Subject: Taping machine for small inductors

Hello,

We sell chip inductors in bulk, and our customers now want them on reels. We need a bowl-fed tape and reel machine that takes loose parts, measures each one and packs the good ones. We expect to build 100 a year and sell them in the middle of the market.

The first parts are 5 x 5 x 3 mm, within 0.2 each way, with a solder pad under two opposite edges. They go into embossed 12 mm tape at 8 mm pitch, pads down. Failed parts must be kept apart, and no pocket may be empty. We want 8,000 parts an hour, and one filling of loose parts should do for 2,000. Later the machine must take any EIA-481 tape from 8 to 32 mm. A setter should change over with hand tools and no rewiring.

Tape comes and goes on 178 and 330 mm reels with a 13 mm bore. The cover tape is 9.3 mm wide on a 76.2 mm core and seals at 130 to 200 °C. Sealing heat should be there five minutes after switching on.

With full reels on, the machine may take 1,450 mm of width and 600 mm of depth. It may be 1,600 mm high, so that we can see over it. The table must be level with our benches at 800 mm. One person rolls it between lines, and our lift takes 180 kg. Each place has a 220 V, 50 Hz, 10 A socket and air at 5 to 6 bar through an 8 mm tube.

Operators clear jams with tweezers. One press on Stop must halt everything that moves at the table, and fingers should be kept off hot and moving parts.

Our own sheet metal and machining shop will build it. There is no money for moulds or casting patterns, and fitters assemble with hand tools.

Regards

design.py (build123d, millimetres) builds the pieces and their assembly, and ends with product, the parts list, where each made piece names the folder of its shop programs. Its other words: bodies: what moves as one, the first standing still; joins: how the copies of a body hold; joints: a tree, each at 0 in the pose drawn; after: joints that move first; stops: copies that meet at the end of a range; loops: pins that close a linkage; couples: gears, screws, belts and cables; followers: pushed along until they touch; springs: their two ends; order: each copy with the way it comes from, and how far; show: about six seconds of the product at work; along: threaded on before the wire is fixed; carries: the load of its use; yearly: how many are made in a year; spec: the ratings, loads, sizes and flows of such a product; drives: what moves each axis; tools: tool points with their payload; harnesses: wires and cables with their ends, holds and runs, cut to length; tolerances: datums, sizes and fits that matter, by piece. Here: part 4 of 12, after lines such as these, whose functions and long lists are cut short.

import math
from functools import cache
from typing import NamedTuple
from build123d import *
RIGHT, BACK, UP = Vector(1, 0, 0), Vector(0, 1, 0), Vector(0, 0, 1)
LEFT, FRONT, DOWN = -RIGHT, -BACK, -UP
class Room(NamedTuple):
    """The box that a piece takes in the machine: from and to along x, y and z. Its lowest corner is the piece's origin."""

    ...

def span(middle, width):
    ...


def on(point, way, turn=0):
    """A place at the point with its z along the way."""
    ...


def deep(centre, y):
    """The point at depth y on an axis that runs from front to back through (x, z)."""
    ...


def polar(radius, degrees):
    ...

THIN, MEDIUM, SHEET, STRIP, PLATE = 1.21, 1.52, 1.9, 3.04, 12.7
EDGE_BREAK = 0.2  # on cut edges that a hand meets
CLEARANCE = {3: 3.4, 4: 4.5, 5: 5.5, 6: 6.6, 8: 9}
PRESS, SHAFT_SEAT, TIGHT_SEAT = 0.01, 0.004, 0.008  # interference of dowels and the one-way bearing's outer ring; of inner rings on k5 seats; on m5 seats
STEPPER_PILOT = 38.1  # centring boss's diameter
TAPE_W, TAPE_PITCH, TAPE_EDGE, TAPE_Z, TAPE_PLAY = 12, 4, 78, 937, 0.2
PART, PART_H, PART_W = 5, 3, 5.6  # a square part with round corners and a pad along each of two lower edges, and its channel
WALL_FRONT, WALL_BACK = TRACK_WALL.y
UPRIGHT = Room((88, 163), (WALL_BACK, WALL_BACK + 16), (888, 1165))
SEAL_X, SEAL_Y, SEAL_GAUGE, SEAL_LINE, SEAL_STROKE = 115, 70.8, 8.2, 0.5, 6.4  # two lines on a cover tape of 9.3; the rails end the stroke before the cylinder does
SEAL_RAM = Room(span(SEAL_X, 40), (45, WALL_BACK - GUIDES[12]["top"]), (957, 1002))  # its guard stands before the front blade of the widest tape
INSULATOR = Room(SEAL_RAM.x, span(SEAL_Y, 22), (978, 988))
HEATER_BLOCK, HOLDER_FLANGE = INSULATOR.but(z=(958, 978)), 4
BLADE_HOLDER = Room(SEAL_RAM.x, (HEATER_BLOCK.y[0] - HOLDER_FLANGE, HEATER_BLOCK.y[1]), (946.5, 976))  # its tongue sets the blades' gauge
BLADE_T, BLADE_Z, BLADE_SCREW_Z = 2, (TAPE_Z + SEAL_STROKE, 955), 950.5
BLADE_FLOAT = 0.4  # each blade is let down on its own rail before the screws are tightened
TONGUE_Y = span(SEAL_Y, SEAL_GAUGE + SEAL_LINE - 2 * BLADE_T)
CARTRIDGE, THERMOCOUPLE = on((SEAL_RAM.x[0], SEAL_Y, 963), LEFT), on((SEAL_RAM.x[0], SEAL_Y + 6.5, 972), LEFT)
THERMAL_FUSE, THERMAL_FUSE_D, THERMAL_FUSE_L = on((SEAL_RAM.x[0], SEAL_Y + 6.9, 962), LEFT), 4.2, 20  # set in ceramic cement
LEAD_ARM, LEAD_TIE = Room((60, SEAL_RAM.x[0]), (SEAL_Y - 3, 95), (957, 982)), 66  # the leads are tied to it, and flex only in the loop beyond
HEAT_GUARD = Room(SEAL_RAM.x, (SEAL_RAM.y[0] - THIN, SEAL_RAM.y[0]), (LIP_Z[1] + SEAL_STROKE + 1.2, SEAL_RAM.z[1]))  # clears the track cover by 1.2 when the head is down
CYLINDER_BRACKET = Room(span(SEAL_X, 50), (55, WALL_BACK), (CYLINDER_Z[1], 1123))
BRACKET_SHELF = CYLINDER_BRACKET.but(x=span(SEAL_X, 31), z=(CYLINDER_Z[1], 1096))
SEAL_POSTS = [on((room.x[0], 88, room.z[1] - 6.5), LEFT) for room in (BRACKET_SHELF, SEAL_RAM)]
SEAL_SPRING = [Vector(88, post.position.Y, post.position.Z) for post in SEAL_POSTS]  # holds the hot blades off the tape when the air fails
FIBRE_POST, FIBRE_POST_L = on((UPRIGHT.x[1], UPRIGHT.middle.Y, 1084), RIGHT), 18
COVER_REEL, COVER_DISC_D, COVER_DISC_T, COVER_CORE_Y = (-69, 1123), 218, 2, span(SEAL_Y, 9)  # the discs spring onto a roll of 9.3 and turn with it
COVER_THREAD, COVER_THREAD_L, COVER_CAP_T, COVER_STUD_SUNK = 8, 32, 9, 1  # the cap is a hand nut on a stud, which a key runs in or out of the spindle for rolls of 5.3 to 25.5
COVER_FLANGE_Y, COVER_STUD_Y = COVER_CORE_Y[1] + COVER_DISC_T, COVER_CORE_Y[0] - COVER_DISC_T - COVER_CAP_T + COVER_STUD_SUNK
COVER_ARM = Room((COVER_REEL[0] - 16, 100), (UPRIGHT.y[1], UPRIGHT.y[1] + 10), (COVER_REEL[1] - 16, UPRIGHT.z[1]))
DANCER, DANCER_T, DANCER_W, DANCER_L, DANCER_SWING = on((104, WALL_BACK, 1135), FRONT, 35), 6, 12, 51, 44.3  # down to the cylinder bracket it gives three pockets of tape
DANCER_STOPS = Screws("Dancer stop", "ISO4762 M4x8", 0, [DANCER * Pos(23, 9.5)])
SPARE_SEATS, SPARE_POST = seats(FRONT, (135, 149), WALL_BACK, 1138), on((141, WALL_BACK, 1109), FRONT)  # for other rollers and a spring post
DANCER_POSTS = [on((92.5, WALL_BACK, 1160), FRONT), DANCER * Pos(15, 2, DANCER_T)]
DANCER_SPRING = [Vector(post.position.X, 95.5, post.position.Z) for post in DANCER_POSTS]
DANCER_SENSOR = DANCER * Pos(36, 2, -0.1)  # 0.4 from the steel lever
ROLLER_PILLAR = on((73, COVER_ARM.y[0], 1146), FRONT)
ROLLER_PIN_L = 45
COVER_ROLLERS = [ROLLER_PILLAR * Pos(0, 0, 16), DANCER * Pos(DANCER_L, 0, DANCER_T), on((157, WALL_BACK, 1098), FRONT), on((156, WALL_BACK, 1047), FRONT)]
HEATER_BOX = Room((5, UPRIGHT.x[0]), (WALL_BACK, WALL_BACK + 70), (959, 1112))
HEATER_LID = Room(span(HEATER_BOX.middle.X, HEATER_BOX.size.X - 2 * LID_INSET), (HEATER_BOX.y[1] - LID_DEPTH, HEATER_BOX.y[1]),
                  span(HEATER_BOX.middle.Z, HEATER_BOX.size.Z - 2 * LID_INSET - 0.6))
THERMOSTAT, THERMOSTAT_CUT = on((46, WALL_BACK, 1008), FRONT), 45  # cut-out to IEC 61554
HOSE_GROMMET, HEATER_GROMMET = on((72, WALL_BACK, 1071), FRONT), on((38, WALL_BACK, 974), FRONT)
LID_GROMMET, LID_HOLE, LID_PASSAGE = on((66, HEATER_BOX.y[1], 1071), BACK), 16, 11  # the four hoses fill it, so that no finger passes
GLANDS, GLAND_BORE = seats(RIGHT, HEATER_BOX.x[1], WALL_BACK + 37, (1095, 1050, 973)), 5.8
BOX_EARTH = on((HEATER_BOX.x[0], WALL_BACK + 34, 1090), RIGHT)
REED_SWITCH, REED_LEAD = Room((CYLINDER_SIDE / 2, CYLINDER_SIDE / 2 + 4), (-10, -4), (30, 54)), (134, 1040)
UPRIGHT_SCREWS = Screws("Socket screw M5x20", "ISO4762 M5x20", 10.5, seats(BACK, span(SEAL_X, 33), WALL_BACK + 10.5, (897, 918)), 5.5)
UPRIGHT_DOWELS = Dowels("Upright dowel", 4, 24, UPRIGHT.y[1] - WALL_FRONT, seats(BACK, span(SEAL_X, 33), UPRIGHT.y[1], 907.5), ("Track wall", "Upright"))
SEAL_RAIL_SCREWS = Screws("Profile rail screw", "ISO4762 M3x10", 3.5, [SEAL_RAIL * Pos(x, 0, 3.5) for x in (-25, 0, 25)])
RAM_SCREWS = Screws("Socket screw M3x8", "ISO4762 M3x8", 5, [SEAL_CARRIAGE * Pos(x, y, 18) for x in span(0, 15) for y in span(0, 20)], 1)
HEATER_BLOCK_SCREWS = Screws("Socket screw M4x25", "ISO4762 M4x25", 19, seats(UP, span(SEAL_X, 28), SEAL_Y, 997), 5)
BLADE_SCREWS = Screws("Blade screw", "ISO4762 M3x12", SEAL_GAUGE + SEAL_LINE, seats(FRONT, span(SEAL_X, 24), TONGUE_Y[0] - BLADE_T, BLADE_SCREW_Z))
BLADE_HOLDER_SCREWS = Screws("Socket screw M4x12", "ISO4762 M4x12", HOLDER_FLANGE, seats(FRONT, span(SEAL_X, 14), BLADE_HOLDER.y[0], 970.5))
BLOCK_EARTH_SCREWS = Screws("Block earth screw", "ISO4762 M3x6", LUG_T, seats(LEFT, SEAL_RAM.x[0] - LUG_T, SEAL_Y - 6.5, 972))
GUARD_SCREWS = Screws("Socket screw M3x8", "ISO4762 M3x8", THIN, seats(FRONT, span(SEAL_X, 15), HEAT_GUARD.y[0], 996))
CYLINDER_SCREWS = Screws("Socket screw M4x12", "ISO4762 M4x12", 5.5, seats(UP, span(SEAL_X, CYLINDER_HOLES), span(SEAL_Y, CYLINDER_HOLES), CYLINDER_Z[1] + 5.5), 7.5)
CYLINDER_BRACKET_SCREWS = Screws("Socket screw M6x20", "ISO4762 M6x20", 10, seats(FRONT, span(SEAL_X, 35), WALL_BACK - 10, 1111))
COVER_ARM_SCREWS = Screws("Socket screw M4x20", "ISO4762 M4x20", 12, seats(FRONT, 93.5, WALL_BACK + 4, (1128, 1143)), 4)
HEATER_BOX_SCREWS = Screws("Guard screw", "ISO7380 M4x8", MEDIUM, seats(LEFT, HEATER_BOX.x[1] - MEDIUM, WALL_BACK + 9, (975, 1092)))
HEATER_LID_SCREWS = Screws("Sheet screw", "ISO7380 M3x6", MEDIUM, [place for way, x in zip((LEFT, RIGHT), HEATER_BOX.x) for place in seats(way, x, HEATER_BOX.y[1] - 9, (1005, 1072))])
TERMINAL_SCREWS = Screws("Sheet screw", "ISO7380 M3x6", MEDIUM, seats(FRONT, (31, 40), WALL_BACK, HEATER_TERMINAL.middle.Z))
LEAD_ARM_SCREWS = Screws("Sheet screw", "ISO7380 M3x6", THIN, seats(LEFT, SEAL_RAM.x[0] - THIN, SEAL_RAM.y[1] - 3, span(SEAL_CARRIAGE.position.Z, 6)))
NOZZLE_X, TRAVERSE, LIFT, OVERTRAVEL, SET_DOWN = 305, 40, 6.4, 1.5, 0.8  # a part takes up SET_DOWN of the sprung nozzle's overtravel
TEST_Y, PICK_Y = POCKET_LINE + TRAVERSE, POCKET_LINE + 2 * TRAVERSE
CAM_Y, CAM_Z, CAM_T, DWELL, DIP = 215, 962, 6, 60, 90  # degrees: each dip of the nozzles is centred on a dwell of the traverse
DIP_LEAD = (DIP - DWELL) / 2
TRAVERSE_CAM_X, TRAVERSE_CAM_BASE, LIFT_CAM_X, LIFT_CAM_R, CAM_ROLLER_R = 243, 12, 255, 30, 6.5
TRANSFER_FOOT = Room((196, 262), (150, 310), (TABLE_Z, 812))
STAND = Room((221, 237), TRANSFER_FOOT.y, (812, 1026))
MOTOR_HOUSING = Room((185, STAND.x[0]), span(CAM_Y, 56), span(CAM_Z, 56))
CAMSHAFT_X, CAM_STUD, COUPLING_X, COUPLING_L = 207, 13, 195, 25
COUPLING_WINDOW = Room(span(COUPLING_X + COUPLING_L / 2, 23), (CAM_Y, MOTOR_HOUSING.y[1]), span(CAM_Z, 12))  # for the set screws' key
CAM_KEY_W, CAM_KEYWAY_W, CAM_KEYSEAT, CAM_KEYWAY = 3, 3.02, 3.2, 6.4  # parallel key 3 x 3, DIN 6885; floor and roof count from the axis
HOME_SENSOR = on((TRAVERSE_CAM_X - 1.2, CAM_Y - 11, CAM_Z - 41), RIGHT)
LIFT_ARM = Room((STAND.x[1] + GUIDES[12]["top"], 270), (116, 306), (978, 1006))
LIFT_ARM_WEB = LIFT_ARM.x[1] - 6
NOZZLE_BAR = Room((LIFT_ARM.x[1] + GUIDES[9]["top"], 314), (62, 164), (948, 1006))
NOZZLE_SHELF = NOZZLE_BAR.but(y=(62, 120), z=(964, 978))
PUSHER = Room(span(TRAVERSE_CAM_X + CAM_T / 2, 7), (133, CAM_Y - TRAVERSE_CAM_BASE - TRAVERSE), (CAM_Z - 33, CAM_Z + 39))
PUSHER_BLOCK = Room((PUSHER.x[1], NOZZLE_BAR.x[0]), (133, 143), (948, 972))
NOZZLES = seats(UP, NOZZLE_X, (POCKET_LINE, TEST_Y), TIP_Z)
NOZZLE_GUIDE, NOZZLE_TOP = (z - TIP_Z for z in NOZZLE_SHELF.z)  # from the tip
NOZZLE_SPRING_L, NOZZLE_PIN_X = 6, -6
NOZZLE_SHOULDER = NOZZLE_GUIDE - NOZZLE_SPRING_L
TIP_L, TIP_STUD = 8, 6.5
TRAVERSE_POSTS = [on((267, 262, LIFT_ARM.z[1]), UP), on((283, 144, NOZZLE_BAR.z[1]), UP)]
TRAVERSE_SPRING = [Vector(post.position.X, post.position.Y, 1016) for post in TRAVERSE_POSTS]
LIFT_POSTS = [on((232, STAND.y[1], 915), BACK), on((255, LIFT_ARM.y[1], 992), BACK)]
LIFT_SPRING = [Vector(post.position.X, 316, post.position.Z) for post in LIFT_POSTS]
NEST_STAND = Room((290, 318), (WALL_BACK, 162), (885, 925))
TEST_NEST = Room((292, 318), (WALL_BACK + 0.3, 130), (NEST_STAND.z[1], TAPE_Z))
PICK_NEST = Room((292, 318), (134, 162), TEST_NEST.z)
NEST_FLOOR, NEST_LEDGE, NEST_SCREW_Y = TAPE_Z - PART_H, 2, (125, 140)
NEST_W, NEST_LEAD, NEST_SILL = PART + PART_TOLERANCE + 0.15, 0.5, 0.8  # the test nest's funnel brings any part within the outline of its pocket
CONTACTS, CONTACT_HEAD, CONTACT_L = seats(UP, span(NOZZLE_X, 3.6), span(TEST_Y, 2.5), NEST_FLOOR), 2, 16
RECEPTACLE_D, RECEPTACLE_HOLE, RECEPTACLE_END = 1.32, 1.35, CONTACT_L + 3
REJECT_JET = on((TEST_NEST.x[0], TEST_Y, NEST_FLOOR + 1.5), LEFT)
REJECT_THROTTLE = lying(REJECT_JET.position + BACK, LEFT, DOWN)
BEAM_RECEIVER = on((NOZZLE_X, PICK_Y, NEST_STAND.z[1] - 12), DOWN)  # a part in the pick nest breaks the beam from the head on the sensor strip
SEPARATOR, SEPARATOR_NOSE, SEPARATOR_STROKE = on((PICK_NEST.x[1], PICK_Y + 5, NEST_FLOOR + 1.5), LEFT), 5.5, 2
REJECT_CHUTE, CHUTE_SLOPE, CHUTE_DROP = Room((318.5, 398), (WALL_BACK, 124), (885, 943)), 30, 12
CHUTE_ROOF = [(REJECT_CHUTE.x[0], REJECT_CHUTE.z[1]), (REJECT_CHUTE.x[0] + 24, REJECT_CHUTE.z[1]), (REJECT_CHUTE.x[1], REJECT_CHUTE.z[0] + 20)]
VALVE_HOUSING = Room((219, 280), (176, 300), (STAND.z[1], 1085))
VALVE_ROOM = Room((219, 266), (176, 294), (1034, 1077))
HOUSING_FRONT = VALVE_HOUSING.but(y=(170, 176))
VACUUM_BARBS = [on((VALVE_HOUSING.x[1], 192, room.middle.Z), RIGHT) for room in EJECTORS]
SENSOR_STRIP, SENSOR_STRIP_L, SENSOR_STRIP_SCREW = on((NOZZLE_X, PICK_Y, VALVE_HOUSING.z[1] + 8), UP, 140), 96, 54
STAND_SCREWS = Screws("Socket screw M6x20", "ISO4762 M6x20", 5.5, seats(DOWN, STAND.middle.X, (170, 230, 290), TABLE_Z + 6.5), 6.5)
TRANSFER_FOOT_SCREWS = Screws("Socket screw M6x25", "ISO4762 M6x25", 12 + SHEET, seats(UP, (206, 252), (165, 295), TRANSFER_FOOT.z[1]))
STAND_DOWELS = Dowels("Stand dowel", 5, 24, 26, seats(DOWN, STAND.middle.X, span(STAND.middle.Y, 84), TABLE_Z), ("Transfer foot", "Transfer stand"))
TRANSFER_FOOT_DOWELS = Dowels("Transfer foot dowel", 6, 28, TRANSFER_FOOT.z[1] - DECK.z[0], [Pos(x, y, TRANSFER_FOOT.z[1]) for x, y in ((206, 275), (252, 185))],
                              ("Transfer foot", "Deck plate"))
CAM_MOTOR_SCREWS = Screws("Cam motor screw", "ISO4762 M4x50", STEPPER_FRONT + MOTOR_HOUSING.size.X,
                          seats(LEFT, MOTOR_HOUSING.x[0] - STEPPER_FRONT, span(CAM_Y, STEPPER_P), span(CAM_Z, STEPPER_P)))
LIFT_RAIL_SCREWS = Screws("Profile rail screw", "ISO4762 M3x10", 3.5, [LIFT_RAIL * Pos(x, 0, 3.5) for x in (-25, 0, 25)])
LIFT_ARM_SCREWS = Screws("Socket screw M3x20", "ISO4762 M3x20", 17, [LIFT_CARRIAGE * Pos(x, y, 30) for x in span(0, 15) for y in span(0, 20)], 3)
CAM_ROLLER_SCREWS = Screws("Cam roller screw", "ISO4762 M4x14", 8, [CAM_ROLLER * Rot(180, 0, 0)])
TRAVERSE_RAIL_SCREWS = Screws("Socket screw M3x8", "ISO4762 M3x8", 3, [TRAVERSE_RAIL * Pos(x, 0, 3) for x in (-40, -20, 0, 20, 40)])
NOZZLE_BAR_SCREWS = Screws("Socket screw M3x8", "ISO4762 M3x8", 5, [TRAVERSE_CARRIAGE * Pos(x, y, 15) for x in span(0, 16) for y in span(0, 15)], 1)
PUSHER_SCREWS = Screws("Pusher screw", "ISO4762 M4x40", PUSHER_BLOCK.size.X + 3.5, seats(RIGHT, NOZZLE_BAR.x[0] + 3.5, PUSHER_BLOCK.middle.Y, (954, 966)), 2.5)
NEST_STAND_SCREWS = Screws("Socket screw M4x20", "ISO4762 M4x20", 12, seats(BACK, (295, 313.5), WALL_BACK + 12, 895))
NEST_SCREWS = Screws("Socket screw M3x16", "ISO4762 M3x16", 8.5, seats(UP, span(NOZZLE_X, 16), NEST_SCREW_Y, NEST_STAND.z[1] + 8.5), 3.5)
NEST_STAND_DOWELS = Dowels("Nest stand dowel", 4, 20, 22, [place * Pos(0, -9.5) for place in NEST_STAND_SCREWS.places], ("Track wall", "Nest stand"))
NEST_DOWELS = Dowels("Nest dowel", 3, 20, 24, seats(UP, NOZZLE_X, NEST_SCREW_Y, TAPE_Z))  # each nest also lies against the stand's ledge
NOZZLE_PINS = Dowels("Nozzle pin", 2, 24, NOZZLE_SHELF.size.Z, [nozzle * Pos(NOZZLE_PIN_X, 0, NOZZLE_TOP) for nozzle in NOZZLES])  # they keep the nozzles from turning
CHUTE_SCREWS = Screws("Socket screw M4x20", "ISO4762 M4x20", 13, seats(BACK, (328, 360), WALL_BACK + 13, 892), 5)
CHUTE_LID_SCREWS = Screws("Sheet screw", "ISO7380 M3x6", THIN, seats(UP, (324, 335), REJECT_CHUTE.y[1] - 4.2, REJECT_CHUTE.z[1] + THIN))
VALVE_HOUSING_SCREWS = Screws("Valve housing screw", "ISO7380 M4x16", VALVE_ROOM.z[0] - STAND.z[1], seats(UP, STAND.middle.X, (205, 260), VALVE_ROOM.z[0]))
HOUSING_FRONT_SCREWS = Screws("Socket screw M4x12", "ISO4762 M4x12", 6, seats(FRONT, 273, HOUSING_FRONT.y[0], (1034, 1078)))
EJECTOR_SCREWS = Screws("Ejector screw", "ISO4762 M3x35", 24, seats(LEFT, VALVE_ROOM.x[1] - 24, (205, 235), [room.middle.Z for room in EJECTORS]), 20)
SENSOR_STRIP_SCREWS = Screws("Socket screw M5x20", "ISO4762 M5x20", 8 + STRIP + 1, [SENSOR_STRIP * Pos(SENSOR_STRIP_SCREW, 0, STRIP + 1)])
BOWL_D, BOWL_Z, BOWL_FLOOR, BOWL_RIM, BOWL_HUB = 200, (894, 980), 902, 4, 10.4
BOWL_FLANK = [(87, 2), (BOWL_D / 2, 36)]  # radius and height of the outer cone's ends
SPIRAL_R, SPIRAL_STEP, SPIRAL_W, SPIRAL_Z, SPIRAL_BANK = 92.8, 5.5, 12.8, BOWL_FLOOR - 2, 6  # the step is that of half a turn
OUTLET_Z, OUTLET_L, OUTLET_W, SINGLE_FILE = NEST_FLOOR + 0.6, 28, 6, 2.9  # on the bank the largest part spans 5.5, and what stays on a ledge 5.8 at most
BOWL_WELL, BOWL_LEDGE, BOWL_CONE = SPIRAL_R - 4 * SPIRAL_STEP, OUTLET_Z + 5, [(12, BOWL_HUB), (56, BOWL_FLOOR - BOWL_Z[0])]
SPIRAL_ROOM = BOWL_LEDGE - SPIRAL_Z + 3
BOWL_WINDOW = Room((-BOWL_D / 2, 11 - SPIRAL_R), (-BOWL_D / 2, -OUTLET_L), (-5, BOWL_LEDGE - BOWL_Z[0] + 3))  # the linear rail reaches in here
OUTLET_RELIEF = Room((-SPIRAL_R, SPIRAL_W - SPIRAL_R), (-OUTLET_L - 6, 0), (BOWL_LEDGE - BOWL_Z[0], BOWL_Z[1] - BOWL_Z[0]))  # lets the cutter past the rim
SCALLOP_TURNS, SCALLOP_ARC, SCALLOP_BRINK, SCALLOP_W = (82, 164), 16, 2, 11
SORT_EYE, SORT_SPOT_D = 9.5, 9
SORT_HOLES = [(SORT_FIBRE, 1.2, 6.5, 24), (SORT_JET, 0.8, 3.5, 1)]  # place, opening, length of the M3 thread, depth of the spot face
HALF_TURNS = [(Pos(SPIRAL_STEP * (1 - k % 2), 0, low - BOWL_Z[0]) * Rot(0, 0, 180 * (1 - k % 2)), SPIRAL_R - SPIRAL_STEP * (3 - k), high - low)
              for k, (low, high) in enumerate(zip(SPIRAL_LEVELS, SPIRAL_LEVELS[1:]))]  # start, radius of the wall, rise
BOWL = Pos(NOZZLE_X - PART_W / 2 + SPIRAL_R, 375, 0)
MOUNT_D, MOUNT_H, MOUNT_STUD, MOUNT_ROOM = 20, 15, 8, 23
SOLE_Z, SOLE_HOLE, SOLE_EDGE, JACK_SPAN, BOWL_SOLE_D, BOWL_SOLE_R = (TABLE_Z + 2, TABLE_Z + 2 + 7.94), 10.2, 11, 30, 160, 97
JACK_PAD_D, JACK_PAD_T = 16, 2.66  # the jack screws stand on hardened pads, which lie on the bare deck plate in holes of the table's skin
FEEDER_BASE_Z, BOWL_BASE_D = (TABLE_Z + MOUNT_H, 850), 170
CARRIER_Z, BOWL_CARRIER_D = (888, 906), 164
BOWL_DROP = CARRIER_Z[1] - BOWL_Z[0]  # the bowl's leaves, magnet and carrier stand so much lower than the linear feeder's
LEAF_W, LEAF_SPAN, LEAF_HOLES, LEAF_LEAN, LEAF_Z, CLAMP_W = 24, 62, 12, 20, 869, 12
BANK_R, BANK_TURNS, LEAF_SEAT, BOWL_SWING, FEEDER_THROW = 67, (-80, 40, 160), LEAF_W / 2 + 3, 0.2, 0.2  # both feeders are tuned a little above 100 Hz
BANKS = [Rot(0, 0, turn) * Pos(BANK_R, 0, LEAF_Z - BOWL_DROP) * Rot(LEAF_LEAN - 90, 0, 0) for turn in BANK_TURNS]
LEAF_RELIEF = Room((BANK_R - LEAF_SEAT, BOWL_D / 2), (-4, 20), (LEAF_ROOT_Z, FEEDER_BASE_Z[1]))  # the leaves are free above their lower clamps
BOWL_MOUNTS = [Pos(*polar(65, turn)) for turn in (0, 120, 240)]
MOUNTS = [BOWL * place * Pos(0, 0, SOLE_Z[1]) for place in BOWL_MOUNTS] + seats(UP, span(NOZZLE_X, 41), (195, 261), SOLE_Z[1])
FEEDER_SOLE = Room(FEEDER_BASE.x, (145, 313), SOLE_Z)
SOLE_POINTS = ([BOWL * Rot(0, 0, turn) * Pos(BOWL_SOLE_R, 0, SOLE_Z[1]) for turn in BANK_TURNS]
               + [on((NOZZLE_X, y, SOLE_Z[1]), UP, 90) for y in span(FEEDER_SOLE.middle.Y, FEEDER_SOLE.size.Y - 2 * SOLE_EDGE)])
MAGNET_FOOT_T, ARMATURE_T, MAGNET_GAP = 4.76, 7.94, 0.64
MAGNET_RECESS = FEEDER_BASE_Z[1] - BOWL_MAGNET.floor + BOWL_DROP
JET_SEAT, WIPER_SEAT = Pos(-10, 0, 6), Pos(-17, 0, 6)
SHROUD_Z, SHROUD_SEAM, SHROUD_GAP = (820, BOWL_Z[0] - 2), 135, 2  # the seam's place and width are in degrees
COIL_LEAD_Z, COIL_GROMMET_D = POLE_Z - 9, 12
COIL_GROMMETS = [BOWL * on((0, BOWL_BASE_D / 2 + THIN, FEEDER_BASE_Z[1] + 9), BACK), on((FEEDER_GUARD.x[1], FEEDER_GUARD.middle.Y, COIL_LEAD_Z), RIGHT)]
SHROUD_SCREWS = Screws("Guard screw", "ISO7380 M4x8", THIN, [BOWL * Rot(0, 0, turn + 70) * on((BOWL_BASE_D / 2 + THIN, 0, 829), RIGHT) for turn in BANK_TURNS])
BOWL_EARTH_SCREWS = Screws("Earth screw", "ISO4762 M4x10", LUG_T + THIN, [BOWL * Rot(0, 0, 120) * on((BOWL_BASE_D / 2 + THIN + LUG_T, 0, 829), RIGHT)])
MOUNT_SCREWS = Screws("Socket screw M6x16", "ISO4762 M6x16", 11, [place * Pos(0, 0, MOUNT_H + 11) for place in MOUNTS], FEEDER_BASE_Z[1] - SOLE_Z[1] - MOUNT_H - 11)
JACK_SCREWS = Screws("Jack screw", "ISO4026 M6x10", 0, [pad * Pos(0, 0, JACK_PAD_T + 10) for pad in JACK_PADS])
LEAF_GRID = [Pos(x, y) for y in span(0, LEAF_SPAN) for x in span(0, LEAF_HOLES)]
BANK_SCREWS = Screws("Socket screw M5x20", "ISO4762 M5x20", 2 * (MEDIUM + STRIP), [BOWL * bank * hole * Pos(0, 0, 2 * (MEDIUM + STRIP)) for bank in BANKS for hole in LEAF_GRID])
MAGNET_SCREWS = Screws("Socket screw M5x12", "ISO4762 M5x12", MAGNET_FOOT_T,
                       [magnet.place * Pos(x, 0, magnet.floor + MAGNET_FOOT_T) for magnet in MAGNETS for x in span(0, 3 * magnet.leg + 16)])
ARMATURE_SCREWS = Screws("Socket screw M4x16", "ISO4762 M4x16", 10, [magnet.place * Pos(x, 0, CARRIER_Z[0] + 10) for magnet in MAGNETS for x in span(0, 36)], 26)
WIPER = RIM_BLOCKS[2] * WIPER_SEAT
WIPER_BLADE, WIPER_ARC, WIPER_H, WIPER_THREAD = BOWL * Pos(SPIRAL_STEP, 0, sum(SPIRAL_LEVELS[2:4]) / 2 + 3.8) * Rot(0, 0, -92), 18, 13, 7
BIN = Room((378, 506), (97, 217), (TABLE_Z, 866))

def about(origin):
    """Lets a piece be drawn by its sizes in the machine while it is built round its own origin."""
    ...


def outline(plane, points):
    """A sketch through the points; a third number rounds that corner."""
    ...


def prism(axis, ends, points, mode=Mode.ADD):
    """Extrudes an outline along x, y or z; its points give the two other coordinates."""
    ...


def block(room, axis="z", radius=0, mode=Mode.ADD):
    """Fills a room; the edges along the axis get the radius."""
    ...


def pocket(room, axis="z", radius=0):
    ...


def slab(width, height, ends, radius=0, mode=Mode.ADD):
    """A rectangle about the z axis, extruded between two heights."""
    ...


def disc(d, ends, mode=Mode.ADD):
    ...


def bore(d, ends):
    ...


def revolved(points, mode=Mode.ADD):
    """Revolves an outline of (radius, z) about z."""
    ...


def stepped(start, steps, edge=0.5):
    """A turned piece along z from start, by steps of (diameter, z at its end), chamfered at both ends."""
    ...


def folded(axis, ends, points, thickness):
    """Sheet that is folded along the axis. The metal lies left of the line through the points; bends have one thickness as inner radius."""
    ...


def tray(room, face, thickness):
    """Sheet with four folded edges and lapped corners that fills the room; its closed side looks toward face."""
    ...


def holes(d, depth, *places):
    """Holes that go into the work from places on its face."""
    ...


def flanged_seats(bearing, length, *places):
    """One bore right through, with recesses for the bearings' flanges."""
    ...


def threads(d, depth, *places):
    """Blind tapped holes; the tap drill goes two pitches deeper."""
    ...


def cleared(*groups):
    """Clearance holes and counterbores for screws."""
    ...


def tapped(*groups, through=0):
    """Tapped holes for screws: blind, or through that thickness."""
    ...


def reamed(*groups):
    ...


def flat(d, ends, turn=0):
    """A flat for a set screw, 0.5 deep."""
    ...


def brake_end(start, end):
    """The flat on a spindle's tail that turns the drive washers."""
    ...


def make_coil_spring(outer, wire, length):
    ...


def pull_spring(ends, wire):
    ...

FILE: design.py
# ================================================================ sealer and cover tape
def make_upright():
    (left, right), (low, high), thick = UPRIGHT.x, UPRIGHT.z, UPRIGHT.size.Y
    waist = 2 * SEAL_X - left
    with BuildPart() as upright, about(UPRIGHT):
        prism("y", UPRIGHT.y, [(left, low), (waist, low), (waist, 1010, 4), (right, 1010, 2), (right, high - 15, 3), (right - 15, high, 3), (left, high)])
        cleared(UPRIGHT_SCREWS, COVER_ARM_SCREWS)
        reamed(UPRIGHT_DOWELS)
        tapped(SEAL_RAIL_SCREWS, DANCER_STOPS, HEATER_BOX_SCREWS)
        tapped(CYLINDER_BRACKET_SCREWS, through=thick)
        threads(5, 8, DANCER, *COVER_ROLLERS[2:], *SPARE_SEATS)
        holes(9.5, 1, SPARE_SEATS[0])
        threads(3, 7, DANCER_POSTS[0])
        threads(4, 8, FIBRE_POST, SPARE_POST)
        holes(5, thick, DANCER_SENSOR * Pos(0, 0, 0.1))
        holes(6.6, thick, on(deep(REED_LEAD, WALL_BACK), FRONT))
    return upright.part


def make_seal_ram():
    (front, back), (low, high) = SEAL_RAM.y, SEAL_RAM.z
    with BuildPart() as ram, about(SEAL_RAM):
        prism("x", SEAL_RAM.x, [(front, INSULATOR.z[1]), (back - 6, INSULATOR.z[1]), (back - 6, low), (back, low), (back, high), (front, high)])
        cleared(RAM_SCREWS, HEATER_BLOCK_SCREWS)
        tapped(GUARD_SCREWS, LEAD_ARM_SCREWS)
        threads(4, 9, Pos(SEAL_X, SEAL_Y, high))
        threads(3, 7, SEAL_POSTS[1])
    return ram.part


def make_seal_spring():
    return pull_spring(SEAL_SPRING, 0.7)


def make_insulator():
    with BuildPart() as insulator, about(INSULATOR):
        block(INSULATOR)
        cleared(HEATER_BLOCK_SCREWS)
    return insulator.part


def make_heater_block():
    with BuildPart() as heater, about(HEATER_BLOCK):
        block(HEATER_BLOCK)
        holes(6.5, HEATER_BLOCK.size.X, CARTRIDGE)
        threads(4, 12, THERMOCOUPLE)
        holes(THERMAL_FUSE_D + 0.1, THERMAL_FUSE_L, THERMAL_FUSE)
        holes(3, HEATER_BLOCK.size.Y / 2, on((SEAL_X, HEATER_BLOCK.y[0], CARTRIDGE.position.Z), FRONT))
        tapped(HEATER_BLOCK_SCREWS, BLOCK_EARTH_SCREWS, BLADE_HOLDER_SCREWS)
    return heater.part


def make_blade_holder():
    """Changed with the tape's width. It lies against the heater block's front and underside, and comes off to the front with both blades."""
    with BuildPart() as holder, about(BLADE_HOLDER):
        block(BLADE_HOLDER.but(z=(BLADE_Z[1], BLADE_HOLDER.z[1])))
        block(BLADE_HOLDER.but(y=TONGUE_Y))
        pocket(HEATER_BLOCK)
        cleared(BLADE_SCREWS, BLADE_HOLDER_SCREWS)
    return holder.part


def make_seal_blade():
    front, low, high = TONGUE_Y[0] - BLADE_T, BLADE_Z[0], BLADE_Z[1] - BLADE_FLOAT
    with BuildPart() as blade, about((SEAL_X, SEAL_Y, low)):
        prism("x", SEAL_RAM.x, [(front, low), (front + SEAL_LINE, low), (TONGUE_Y[0], low + BLADE_T - SEAL_LINE), (TONGUE_Y[0], high), (front, high)])
        holes(BLADE_SCREWS.d + 2 * BLADE_FLOAT, BLADE_T, *BLADE_SCREWS.places)
    return blade.part


def make_heat_guard():
    with BuildPart() as guard, about(HEAT_GUARD):
        block(HEAT_GUARD, "y", 1.5)
        cleared(GUARD_SCREWS)
    return guard.part


def make_lead_arm():
    (left, right), (front, back), (low, high) = LEAD_ARM
    with BuildPart() as arm, about(LEAD_ARM):
        folded("y", (back - 10, back), [(right - 8, low), (right, low), (right, high)], THIN)
        prism("z", (low, low + THIN), [(left, front, 1), (right - 17, front, 2), (right - 11, back - 10, 2), (right - 8, back - 10), (right - 8, back), (right - 16, back, 2),
                                       (right - 23, front + 6, 2), (left, front + 6, 1)])
        cleared(LEAD_ARM_SCREWS)
    return arm.part


def make_cylinder_bracket():
    (front, back), (low, high) = CYLINDER_BRACKET.y, CYLINDER_BRACKET.z
    shelf, heel = BRACKET_SHELF.z[1], [(front, low), (back, low), (back, high)]
    with BuildPart() as bracket, about(CYLINDER_BRACKET):
        block(CYLINDER_BRACKET.but(y=(back - 10, back), z=(shelf, high)))
        prism("x", BRACKET_SHELF.x, [*heel, (back - 10, high), (back - 10, shelf, 4), (front, shelf)])
        prism("x", span(SEAL_X, 9), [*heel, (back - 18, high), (front + 12, shelf, 8), (front, shelf)])
        cleared(CYLINDER_SCREWS, CYLINDER_BRACKET_SCREWS)
        threads(3, 7, SEAL_POSTS[0])
    return bracket.part


def make_cover_arm():
    (low, high), right, top = span(COVER_REEL[1], 20), COVER_ARM.x[1], COVER_ARM.z[1]
    eye = on(deep(COVER_REEL, COVER_ARM.y[0]), FRONT)
    with BuildPart() as arm, about(COVER_ARM):
        prism("y", COVER_ARM.y, [(COVER_REEL[0], low), (right, low), (right, top), (68, top, 8), (38, high, 8), (COVER_REEL[0], high)])
        with Locations(eye):
            disc(32, (-COVER_ARM.size.Y, 0))
        fillet(arm.edges().filter_by(Axis.Y).group_by(Axis.X)[0], 8)
        holes(10, COVER_ARM.size.Y, eye)
        holes(5, COVER_ARM.size.Y, ROLLER_PILLAR)
        tapped(COVER_ARM_SCREWS, through=COVER_ARM.size.Y)
    return arm.part


def make_cover_spindle():
    flange = COVER_FLANGE_Y - COVER_ARM.y[0]
    with BuildPart() as spindle:
        stepped(flange, [(30, flange + 4), (14, -1), (7.96, COVER_ARM.size.Y + 6), (8, COVER_ARM.size.Y + 23)])
        threads(COVER_THREAD, COVER_THREAD_L, on((0, 0, flange), DOWN))
        brake_end(COVER_ARM.size.Y + 1, COVER_ARM.size.Y + 23)
    return spindle.part


def make_cover_disc():
    with BuildPart() as flange:
        disc(COVER_DISC_D, (0, COVER_DISC_T))
        Hole(COVER_THREAD / 2 + 0.15)
    return flange.part


def make_cover_core():
    with BuildPart() as core:
        stepped(0, [(75.5, COVER_CORE_Y[1] - COVER_CORE_Y[0])])  # takes the 76.2 core of a cover tape roll
        Hole(COVER_THREAD / 2 + 0.1)
    return core.part


def make_cover_cap():
    with BuildPart() as cap:
        stepped(0, [(75, COVER_CAP_T)], 1)
        Hole(COVER_THREAD / 2)
    return cap.part


def make_dancer_lever():
    with BuildPart() as lever:
        with BuildSketch(Plane.XY.offset(0.3)):
            with Locations((DANCER_L / 2, 0)):
                SlotCenterToCenter(DANCER_L, DANCER_W)
        extrude(amount=DANCER_T - 0.3)
        Hole(3)
        holes(5, DANCER_T, Pos(DANCER_L, 0, DANCER_T))
        holes(3, DANCER_T, DANCER.inverse() * DANCER_POSTS[1])
    return lever.part


def make_dancer_spring():
    return pull_spring(DANCER_SPRING, 0.6)


def make_cover_roller():
    with BuildPart() as roller:
        stepped(0.3, [(14, ROLLER_PIN_L - 0.3)])
        Hole(3.05)
    return roller.part


def make_heater_box():
    with BuildPart() as box, about(HEATER_BOX):
        tray(HEATER_BOX, FRONT, MEDIUM)
        with Locations(THERMOSTAT):
            slab(THERMOSTAT_CUT, THERMOSTAT_CUT, (-MEDIUM, 0), mode=Mode.SUBTRACT)
        holes(20, MEDIUM, HOSE_GROMMET)
        holes(12, MEDIUM, HEATER_GROMMET)
        holes(12.3, MEDIUM, *GLANDS)
        holes(5, MEDIUM, BOX_EARTH * Pos(0, 0, MEDIUM))
        cleared(HEATER_BOX_SCREWS, HEATER_LID_SCREWS, TERMINAL_SCREWS)
    return box.part


def make_heater_box_lid():
    with BuildPart() as lid, about(HEATER_LID):
        tray(HEATER_LID, BACK, MEDIUM)
        holes(LID_HOLE, MEDIUM, LID_GROMMET)
        tapped(HEATER_LID_SCREWS, through=MEDIUM)
    return lid.part


# ================================================================ transfer unit
def make_transfer_foot():
    with BuildPart() as foot, about(TRANSFER_FOOT):
        block(TRANSFER_FOOT, "z", 4)
        cleared(STAND_SCREWS, TRANSFER_FOOT_SCREWS)
        reamed(STAND_DOWELS, TRANSFER_FOOT_DOWELS)
    return foot.part


def make_transfer_stand():
    (front, back), (low, high) = STAND.y, STAND.z
    faces = [on((x, CAM_Y, CAM_Z), way) for x, way in zip(STAND.x, (LEFT, RIGHT))]
    with BuildPart() as stand, about(STAND):
        prism("x", STAND.x, [(front, low), (back, low), (back, high), (front + 30, high), (front, high - 13)])
        flanged_seats("F6900", STAND.size.X, *faces)
        holes(8.2, HOME_SENSOR.position.X - STAND.x[0], HOME_SENSOR)
        threads(3, 7, LIFT_POSTS[0])
        tapped(STAND_SCREWS, CAM_MOTOR_SCREWS, LIFT_RAIL_SCREWS, VALVE_HOUSING_SCREWS)
        reamed(STAND_DOWELS)
    return stand.part


def make_motor_housing():
    with BuildPart() as housing, about(MOTOR_HOUSING):
        block(MOTOR_HOUSING, "x", 4)
        holes(STEPPER_PILOT + 0.1, MOTOR_HOUSING.size.X, on((MOTOR_HOUSING.x[0], CAM_Y, CAM_Z), LEFT))
        pocket(COUPLING_WINDOW, "y", 4)
        cleared(CAM_MOTOR_SCREWS)
    return housing.part


def make_camshaft():
    collar, cams, end = STAND.x[1] - CAMSHAFT_X, TRAVERSE_CAM_X - CAMSHAFT_X, LIFT_CAM_X + CAM_T - 0.5 - CAMSHAFT_X
    neck = COUPLING_X + COUPLING_L - CAMSHAFT_X
    with BuildPart() as shaft:
        stepped(0, [(8, neck + 0.3), (10 + SHAFT_SEAT, collar), (13.5, cams), (9.98, end), (6.2, end + 2), (8, end + CAM_STUD)], 0.7)
        flat(8, (0, neck - 1))
        pocket(Room((CAM_KEYSEAT, CAM_KEYWAY), span(0, CAM_KEY_W), (cams + 0.5, cams + 16.5)), "x", 1.4)
    return shaft.part


def keyed_bore():
    Hole(5)
    pocket(Room((0, CAM_KEYWAY), span(0, CAM_KEYWAY_W), (0, CAM_T)))


def traverse_cam_point(turn):
    """Where the flat pusher touches the cam, so many degrees after the front dwell begins; the strokes are harmonic."""
    rate = 180 / (180 - DWELL)
    phase = math.radians(max(turn % 180 - DWELL, 0) * rate + 180 * (turn // 180))
    reach, slope = TRAVERSE_CAM_BASE + TRAVERSE / 2 * (1 + math.cos(phase)), -TRAVERSE / 2 * rate * math.sin(phase)
    return Vector(reach, slope).rotate(Axis.Z, 180 + turn)


def lift_cam_point(turn):
    """Where the roller touches the cam, so many degrees after the front dip begins; the dips are harmonic."""
    rate = 360 / DIP
    phase = math.radians(min(turn % 180, DIP) * rate)
    reach, slope = LIFT_CAM_R + CAM_ROLLER_R - LIFT / 2 * (1 - math.cos(phase)), -LIFT / 2 * rate * math.sin(phase)
    return (Vector(reach, 0) - Vector(reach, -slope).normalized() * CAM_ROLLER_R).rotate(Axis.Z, 90 - DIP_LEAD + turn)


def make_traverse_cam():
    with BuildPart() as cam:
        with BuildSketch():
            with BuildLine():
                for half in (0, 180):
                    ThreePointArc(*[traverse_cam_point(half + turn) for turn in (0, DWELL / 2, DWELL)])
                    Spline(*[traverse_cam_point(half + turn) for turn in range(DWELL, 181, 5)])
            make_face()
        extrude(amount=CAM_T)
        keyed_bore()
    return cam.part


def make_lift_cam():
    with BuildPart() as cam:
        with BuildSketch():
            with BuildLine():
                for half in (0, 180):
                    Spline(*[lift_cam_point(half + turn) for turn in range(0, DIP + 1, 3)])
                    ThreePointArc(*[lift_cam_point(half + turn) for turn in (DIP, 135, 180)])
            make_face()
        extrude(amount=CAM_T)
        keyed_bore()
    return cam.part


def make_cam_spacer():
    with BuildPart() as spacer:
        stepped(0, [(18, LIFT_CAM_X - TRAVERSE_CAM_X - CAM_T)], 0.3)
        keyed_bore()
    return spacer.part


def make_lift_arm():
    (left, right), (front, back) = LIFT_ARM.x, LIFT_ARM.y
    with BuildPart() as arm, about(LIFT_ARM):
        prism("z", LIFT_ARM.z, [(LIFT_ARM_WEB, front), (right, front), (right, back), (left, back), (left, back - 32), (LIFT_ARM_WEB, back - 32)])
        cleared(LIFT_ARM_SCREWS)
        tapped(TRAVERSE_RAIL_SCREWS, CAM_ROLLER_SCREWS, through=right - LIFT_ARM_WEB)
        threads(3, 7, TRAVERSE_POSTS[0], LIFT_POSTS[1])
    return arm.part


def make_nozzle_bar():
    (low, high), back, (front, knee), (under, over) = NOZZLE_BAR.z, NOZZLE_BAR.y[1], NOZZLE_SHELF.y, NOZZLE_SHELF.z
    with BuildPart() as bar, about(NOZZLE_BAR):
        block(NOZZLE_SHELF)
        prism("x", (NOZZLE_BAR.x[0], NOZZLE_BAR.x[0] + 6),
              [(front, under), (knee, under, 5), (knee + 10, low, 3), (back, low, 3), (back, high, 3), (knee + 10, high, 3), (knee, over, 5), (front, over)])
        holes(7, NOZZLE_SHELF.size.Z, *[nozzle * Pos(0, 0, NOZZLE_TOP) for nozzle in NOZZLES])
        reamed(NOZZLE_PINS)
        cleared(NOZZLE_BAR_SCREWS, PUSHER_SCREWS)
        threads(3, 7, TRAVERSE_POSTS[1])
    return bar.part


def make_pusher():
    (front, face), (low, high), stem = PUSHER.y, PUSHER.z, PUSHER_BLOCK.z
    with BuildPart() as pusher, about(PUSHER):
        prism("x", PUSHER.x, [(front, stem[0]), (face - 16, stem[0], 4), (face - 5, low), (face, low), (face, high), (face - 5, high), (face - 16, stem[1], 4), (front, stem[1])])
        tapped(PUSHER_SCREWS, through=PUSHER.size.X)
    return pusher.part


def make_pusher_block():
    with BuildPart() as spacer, about(PUSHER_BLOCK):
        block(PUSHER_BLOCK)
        cleared(PUSHER_SCREWS)
    return spacer.part


def make_nozzle():
    top = NOZZLE_TOP + 5.5
    with BuildPart() as nozzle:
        stepped(TIP_L, [(9, NOZZLE_SHOULDER - 2.5), (14, NOZZLE_SHOULDER), (6.6, NOZZLE_GUIDE - OVERTRAVEL), (4.97, NOZZLE_TOP), (3, NOZZLE_TOP + 1.1), (4, top)], 0.2)
        pocket(Room((NOZZLE_PIN_X - 2, NOZZLE_PIN_X + 1.2), span(0, NOZZLE_PINS.d + 0.08), (TIP_L, NOZZLE_SHOULDER)))
        bore(2, (TIP_L, top))
        bore(2.5, (TIP_L, TIP_L + 19.5))
        threads(5, TIP_STUD + 1.5, on((0, 0, TIP_L), DOWN))
    return nozzle.part


def make_nozzle_tip():
    """Changed with the size of the part."""
    with BuildPart() as tip:
        stepped(0, [(3.2, 3.5), (9, TIP_L), (3.9, TIP_L + 1.3), (5, TIP_L + TIP_STUD)], 0.2)
        chamfer(tip.edges().filter_by(GeomType.CIRCLE).group_by(SortBy.RADIUS)[-1].sort_by(Axis.Z)[0], 2.5)
        Hole(1)  # 0.19 N at -60 kPa
    return tip.part


def make_nozzle_spring():
    return make_coil_spring(8, 0.5, NOZZLE_SPRING_L)


def make_traverse_spring():
    return pull_spring(TRAVERSE_SPRING, 0.7)


def make_lift_spring():
    return pull_spring(LIFT_SPRING, 0.8)


def make_nest_stand():
    (front, back), (low, high) = NEST_STAND.y, NEST_STAND.z
    with BuildPart() as stand, about(NEST_STAND):
        prism("x", NEST_STAND.x, [(front, low), (front + 12, low), (front + 12, high - 12, 5), (back, high - 12), (back, high), (front, high)])
        pocket(Room(span(NOZZLE_X, 8), (front, front + 9), NEST_STAND.z))  # way down for the test leads
        block(NEST_STAND.but(x=(NEST_STAND.x[0], TEST_NEST.x[0]), z=(high, high + NEST_LEDGE)))
        reamed(NEST_STAND_DOWELS, NEST_DOWELS)
        cleared(NEST_STAND_SCREWS)
        tapped(NEST_SCREWS, through=12)
        holes(4, 12, BEAM_RECEIVER)
    return stand.part


def channel(stations, heights, end_radius=0):
    """The parts' way along y, by (y, width)."""
    sides = [[(NOZZLE_X + side * width / 2, y, end_radius * (k == 0)) for k, (y, width) in enumerate(stations)] for side in (1, -1)]
    prism("z", heights, sides[0] + sides[1][::-1], Mode.SUBTRACT)


def make_test_nest():
    """Three walls flare upward; the fourth is a low ramp, over which the jet blows a failed part."""
    (left, right), mouth, brink = span(NOZZLE_X, NEST_W), NEST_W + 2 * NEST_LEAD, NEST_FLOOR + NEST_SILL
    crest = right + NEST_SILL - 0.2
    with BuildPart() as nest, about(TEST_NEST):
        block(TEST_NEST)
        block(TEST_NEST.but(x=(TEST_NEST.x[0], NOZZLE_X - 5.5), y=(TEST_NEST.y[0], TEST_Y + 6), z=(TAPE_Z, TAPE_Z + 3)))
        pocket(Room((left, right), span(TEST_Y, NEST_W), (NEST_FLOOR, TAPE_Z)), "z", 0.4)
        prism("y", span(TEST_Y, NEST_W), [(NOZZLE_X, NEST_FLOOR + 0.2), (right, NEST_FLOOR + 0.2), (crest, brink), (crest, TAPE_Z), (NOZZLE_X, TAPE_Z)], Mode.SUBTRACT)
        rims = [outline(Plane.XY.offset(z), [(NOZZLE_X - width / 2, TEST_Y - width / 2, 0.4), (crest + 2, TEST_Y - width / 2), (crest + 2, TEST_Y + width / 2),
                                             (NOZZLE_X - width / 2, TEST_Y + width / 2, 0.4)]) for z, width in ((NEST_FLOOR + 1, NEST_W), (TAPE_Z, mouth))]
        add(loft(rims, mode=Mode.PRIVATE), mode=Mode.SUBTRACT)
        pocket(Room((crest, TEST_NEST.x[1] + 2), span(TEST_Y, mouth), (brink, TAPE_Z)), "z", 0.4)
        holes(RECEPTACLE_HOLE, NEST_FLOOR - TEST_NEST.z[0], *CONTACTS)
        holes(1.5, CONTACT_HEAD, *CONTACTS)
        holes(1.2, NOZZLE_X - TEST_NEST.x[0], REJECT_JET)
        threads(5, 4.5, REJECT_THROTTLE)
        cleared(NEST_SCREWS)
        reamed(NEST_DOWELS)
    return nest.part

def make_pick_nest():
    with BuildPart() as nest, about(PICK_NEST):
        block(PICK_NEST)
        block(PICK_NEST.but(x=(NOZZLE_X + 5.5, PICK_NEST.x[1]), y=(PICK_Y - 2, PICK_NEST.y[1]), z=(TAPE_Z, TAPE_Z + 5)))
        channel([(PICK_Y - 2.6, PART_W), (PICK_NEST.y[1] - 4, PART_W), (PICK_NEST.y[1], PART_W + 0.8)], (NEST_FLOOR, TAPE_Z), 1.1)
        holes(2, NEST_FLOOR - PICK_NEST.z[0], Pos(NOZZLE_X, PICK_Y, NEST_FLOOR))  # for the beam
        pocket(Room((NOZZLE_X, NOZZLE_X + 5.5), span(SEPARATOR.position.Y, 2.4), (NEST_FLOOR, TAPE_Z)))
        with Locations(SEPARATOR):  # M8 x 1
            bore(8, (0, SEPARATOR_NOSE + 1.5))
            bore(7, (0, SEPARATOR_NOSE + 3.2))
        cleared(NEST_SCREWS)
        reamed(NEST_DOWELS)
    return nest.part


def make_reject_chute():
    (left, right), (low, high), lip = REJECT_CHUTE.x, REJECT_CHUTE.z, NEST_FLOOR - 0.5
    brink = right - CHUTE_DROP
    with BuildPart() as chute, about(REJECT_CHUTE):
        prism("y", REJECT_CHUTE.y, [(left, low), (right, low), (*CHUTE_ROOF[2], 2), (*CHUTE_ROOF[1], 2), CHUTE_ROOF[0]])
        prism("y", (WALL_BACK + 1.5, TEST_Y + 5),
              [(left, lip), (brink, lip - (brink - left) * math.tan(math.radians(CHUTE_SLOPE))), (brink, low), (right, low), (right, high), (left, high)], Mode.SUBTRACT)
        cleared(CHUTE_SCREWS)
        tapped(CHUTE_LID_SCREWS)
    return chute.part


def make_chute_lid():
    """It roofs the chute and shuts its end, so that the parts can only drop into the bin."""
    with BuildPart() as lid, about(REJECT_CHUTE):
        folded("y", (WALL_BACK + 0.3, REJECT_CHUTE.y[1]), [*CHUTE_ROOF, (REJECT_CHUTE.x[1], BIN.z[1] + 8)], THIN)
        cleared(CHUTE_LID_SCREWS)
    return lid.part


def make_valve_housing():
    wall = VALVE_HOUSING.x[1] - VALVE_ROOM.x[1]
    with BuildPart() as housing, about(VALVE_HOUSING):
        block(VALVE_HOUSING, "y", 2)
        pocket(VALVE_ROOM.but(y=(VALVE_ROOM.y[0] - 10, VALVE_ROOM.y[1])), "x", 8)
        holes(3, wall, *VACUUM_BARBS)
        cleared(VALVE_HOUSING_SCREWS)
        tapped(HOUSING_FRONT_SCREWS)
        tapped(EJECTOR_SCREWS, through=wall)
        tapped(SENSOR_STRIP_SCREWS, through=10)
    return housing.part


def make_housing_front():
    with BuildPart() as plate, about(HOUSING_FRONT):
        block(HOUSING_FRONT, "y", 2)
        cleared(HOUSING_FRONT_SCREWS)
    return plate.part


def make_sensor_strip():
    with BuildPart() as strip:
        with BuildSketch():
            with Locations((SENSOR_STRIP_L / 2, 0)):
                SlotCenterToCenter(SENSOR_STRIP_L, 14)
            with Locations((SENSOR_STRIP_SCREW + 14, 0)):
                SlotCenterToCenter(34, CLEARANCE[5], mode=Mode.SUBTRACT)
        extrude(amount=STRIP)
        Hole(2)
    return strip.part


# ================================================================ feeders
def leaf_seats():
    """Three slanted seats for the spring banks, open toward the screws' heads."""
    with Locations(*[BOWL * bank for bank in BANKS]):
        pocket(Room((-LEAF_SEAT, 40), span(0, 160), (0, 90)))
    tapped(BANK_SCREWS)


def mount_seats():
    """The buffers stand in pockets in a base's underside."""
    with Locations(*MOUNTS):
        bore(MOUNT_ROOM, (0, MOUNT_H))
    cleared(MOUNT_SCREWS)


def make_bowl_base():
    with BuildPart() as base:
        stepped(0, [(BOWL_BASE_D, FEEDER_BASE_Z[1] - FEEDER_BASE_Z[0])], 1)
        with about(BOWL.position + UP * FEEDER_BASE_Z[0]):
            leaf_seats()
            with Locations(*[BOWL * Rot(0, 0, turn) for turn in BANK_TURNS]):
                pocket(LEAF_RELIEF, "z", 5)
            holes(100, MAGNET_RECESS, BOWL * Pos(0, 0, FEEDER_BASE_Z[1]))
            mount_seats()
            tapped(MAGNET_SCREWS, SHROUD_SCREWS, BOWL_EARTH_SCREWS)
    return base.part


def make_bowl_carrier():
    with BuildPart() as carrier:
        stepped(0, [(BOWL_CARRIER_D, CARRIER_Z[1] - CARRIER_Z[0])])
        Hole(4)
        with Locations(*BOWL_MOUNTS):  # the mounts' screws are reached through these
            Hole(6)
        with about(BOWL.position + UP * (CARRIER_Z[0] - BOWL_DROP)):
            leaf_seats()
            cleared(ARMATURE_SCREWS)
    return carrier.part


def make_bowl_shroud():
    with BuildPart() as shroud:
        with BuildSketch(Plane.XZ.rotated((0, 0, SHROUD_SEAM + SHROUD_GAP / 2))):
            with Locations((BOWL_BASE_D / 2, 0)):
                Rectangle(THIN, SHROUD_Z[1] - SHROUD_Z[0], align=Align.MIN)
        revolve(axis=Axis.Z, revolution_arc=360 - SHROUD_GAP)
        chamfer(shroud.edges(), EDGE_BREAK)
        with about(BOWL.position + UP * SHROUD_Z[0]):
            holes(CLEARANCE[4], 3 * THIN, *SHROUD_SCREWS.places, *BOWL_EARTH_SCREWS.places)
            holes(COIL_GROMMET_D, 2 * THIN, COIL_GROMMETS[0])
    return shroud.part


def banked(wall, width, floor=0, height=SPIRAL_ROOM + 2):
    """The section of the room over a track whose wall is at that radius."""
    slope, top = math.tan(math.radians(SPIRAL_BANK)), floor + height
    return [(wall - width, floor + width * slope), (wall, floor), (wall, top), (wall - width, top)]


def half_turn(radius, rise):
    """The room over half a turn of track, which runs anticlockwise from +x."""
    section = outline(Plane.XZ, banked(radius + 1, SPIRAL_W + 1, -math.tan(math.radians(SPIRAL_BANK))))
    with BuildPart() as room:
        if rise:
            with BuildLine():
                Helix(2 * rise, rise, radius)
            sweep(section, is_frenet=True)
        else:
            revolve(section, Axis.Z, 180)
        disc(2 * radius, (-1, SPIRAL_ROOM), Mode.INTERSECT)
    return room.part


def scallop(turn):
    """The room beside a ledge of the last half turn, from that angle on: a short drop, then a slope down to the turn below."""
    start, radius, rise = HALF_TURNS[-1]
    edge, brink = radius - SINGLE_FILE, start.position.Z + rise * turn / 180 - SCALLOP_BRINK
    section = [(edge - SCALLOP_W, brink - SCALLOP_W), (edge, brink), (edge, brink + SCALLOP_W), (edge - SCALLOP_W, brink + SCALLOP_W)]
    return revolve(outline(Plane.XZ.rotated((0, 0, turn)), section), Axis.Z, SCALLOP_ARC)


def plain_bowl():
    outer, (floor, ledge, height) = BOWL_D / 2, (z - BOWL_Z[0] for z in (BOWL_FLOOR, BOWL_LEDGE, BOWL_Z[1]))
    with BuildPart() as bowl:
        revolved([(0, 0), (50, 0), (52, 2), *BOWL_FLANK, (outer, height), (outer - BOWL_RIM, height), (outer - BOWL_RIM, ledge), (BOWL_WELL, ledge), (BOWL_WELL, floor),
                  *BOWL_CONE[::-1], (0, BOWL_CONE[0][1])])
        chamfer(bowl.edges().group_by(Axis.Z)[-1], 0.5)
        Hole(CLEARANCE[8] / 2)
    return bowl.part


def make_bowl():
    turned, track = plain_bowl(), [place * half_turn(radius, rise) for place, radius, rise in HALF_TURNS]
    scallops = [scallop(turn) for turn in SCALLOP_TURNS]
    with BuildPart() as bowl:
        add(turned)
        add(track, mode=Mode.SUBTRACT)
        add(scallops, mode=Mode.SUBTRACT)
        with Locations(Rot(0, 0, 180)):
            prism("y", (0, OUTLET_L + 5), banked(SPIRAL_R, OUTLET_W, OUTLET_Z - BOWL_Z[0], BOWL_LEDGE - OUTLET_Z), Mode.SUBTRACT)
        pocket(OUTLET_RELIEF, "z", 6)
        pocket(BOWL_WINDOW, "x", 4)
        for place, d, depth, sunk in SORT_HOLES:
            holes(SORT_SPOT_D, sunk, place * Pos(0, 0, sunk))
            threads(3, depth, place)
            holes(d, depth + 4, place)
    return bowl.part


def make_wiper_blade():
    """Its back follows the track's wall, and its underside the track's bank."""
    wall, slope = HALF_TURNS[2][1] - 0.3, math.tan(math.radians(SPIRAL_BANK))
    with BuildPart() as blade:
        with BuildSketch():
            with BuildLine():
                back = CenterArc((0, 0), wall, -WIPER_ARC / 2, WIPER_ARC)
                Polyline(back @ 1, polar(wall - SPIRAL_W, WIPER_ARC / 2), polar(wall - 0.3, -WIPER_ARC / 2), back @ 0)
            make_face()
        extrude(amount=WIPER_H)
        prism("y", span(0, 40), [(wall, 0), (wall - 20, 20 * slope), (wall - 20, 0)], Mode.SUBTRACT)
        x, y, _ = (WIPER_BLADE.inverse() * WIPER).position
        threads(5, WIPER_THREAD + 1, Pos(x, y, WIPER_H))
    return blade.part


def sole_holes():
    holes(SOLE_HOLE, 10, *SOLE_POINTS)
    holes(6, 10, *MOUNTS, *JACK_SCREWS.places)


def make_bowl_sole():
    thick = SOLE_Z[1] - SOLE_Z[0]
    with BuildPart() as sole:
        disc(BOWL_SOLE_D, (0, thick))
        with Locations(*[Rot(0, 0, turn) for turn in BANK_TURNS]):
            block(Room((0, BOWL_SOLE_R + SOLE_EDGE), span(0, JACK_SPAN + 12), (0, thick)), "z", 6)
        with about(BOWL.position + UP * SOLE_Z[0]):
            sole_holes()
    return sole.part


def make_feeder_sole():
    with BuildPart() as sole, about(FEEDER_SOLE):
        block(FEEDER_SOLE, "z", 12)
        sole_holes()
    return sole.part


def make_jack_pad():
    with BuildPart() as pad:
        disc(JACK_PAD_D, (0, JACK_PAD_T))
    return pad.part


def make_rim_block():
    with BuildPart() as clamp:
        prism("y", span(0, 12), [(-22, 0), (-7, 0), (-7, -8), (-4.2, -8), (-4.2, 0), (0.5, 0), (0.5, -8), (6, -8), (6, 6, 1), (-22, 6, 1)])
        holes(4, 5.5, on((6, 0, -4), RIGHT))
        holes(5, 6, JET_SEAT, WIPER_SEAT)
    return clamp.part


def make_leaf_spring():
    with BuildPart() as leaf:
        slab(LEAF_W, LEAF_SPAN + CLAMP_W, (0, MEDIUM), 1.5)
        with Locations(*LEAF_GRID):
            Hole(CLEARANCE[5] / 2)
    return leaf.part


def make_leaf_clamp():
    with BuildPart() as clamp:
        slab(LEAF_W, CLAMP_W, (0, STRIP), 1.5)
        with GridLocations(LEAF_HOLES, 0, 2, 1):
            Hole(CLEARANCE[5] / 2)
    return clamp.part


def magnet_foot(magnet):
    with BuildPart() as foot:
        slab(3 * magnet.leg + 28, magnet.stack + 6, (0, MAGNET_FOOT_T), 6)
        with GridLocations(3 * magnet.leg + 16, 0, 2, 1):
            Hole(CLEARANCE[5] / 2)
    return foot.part
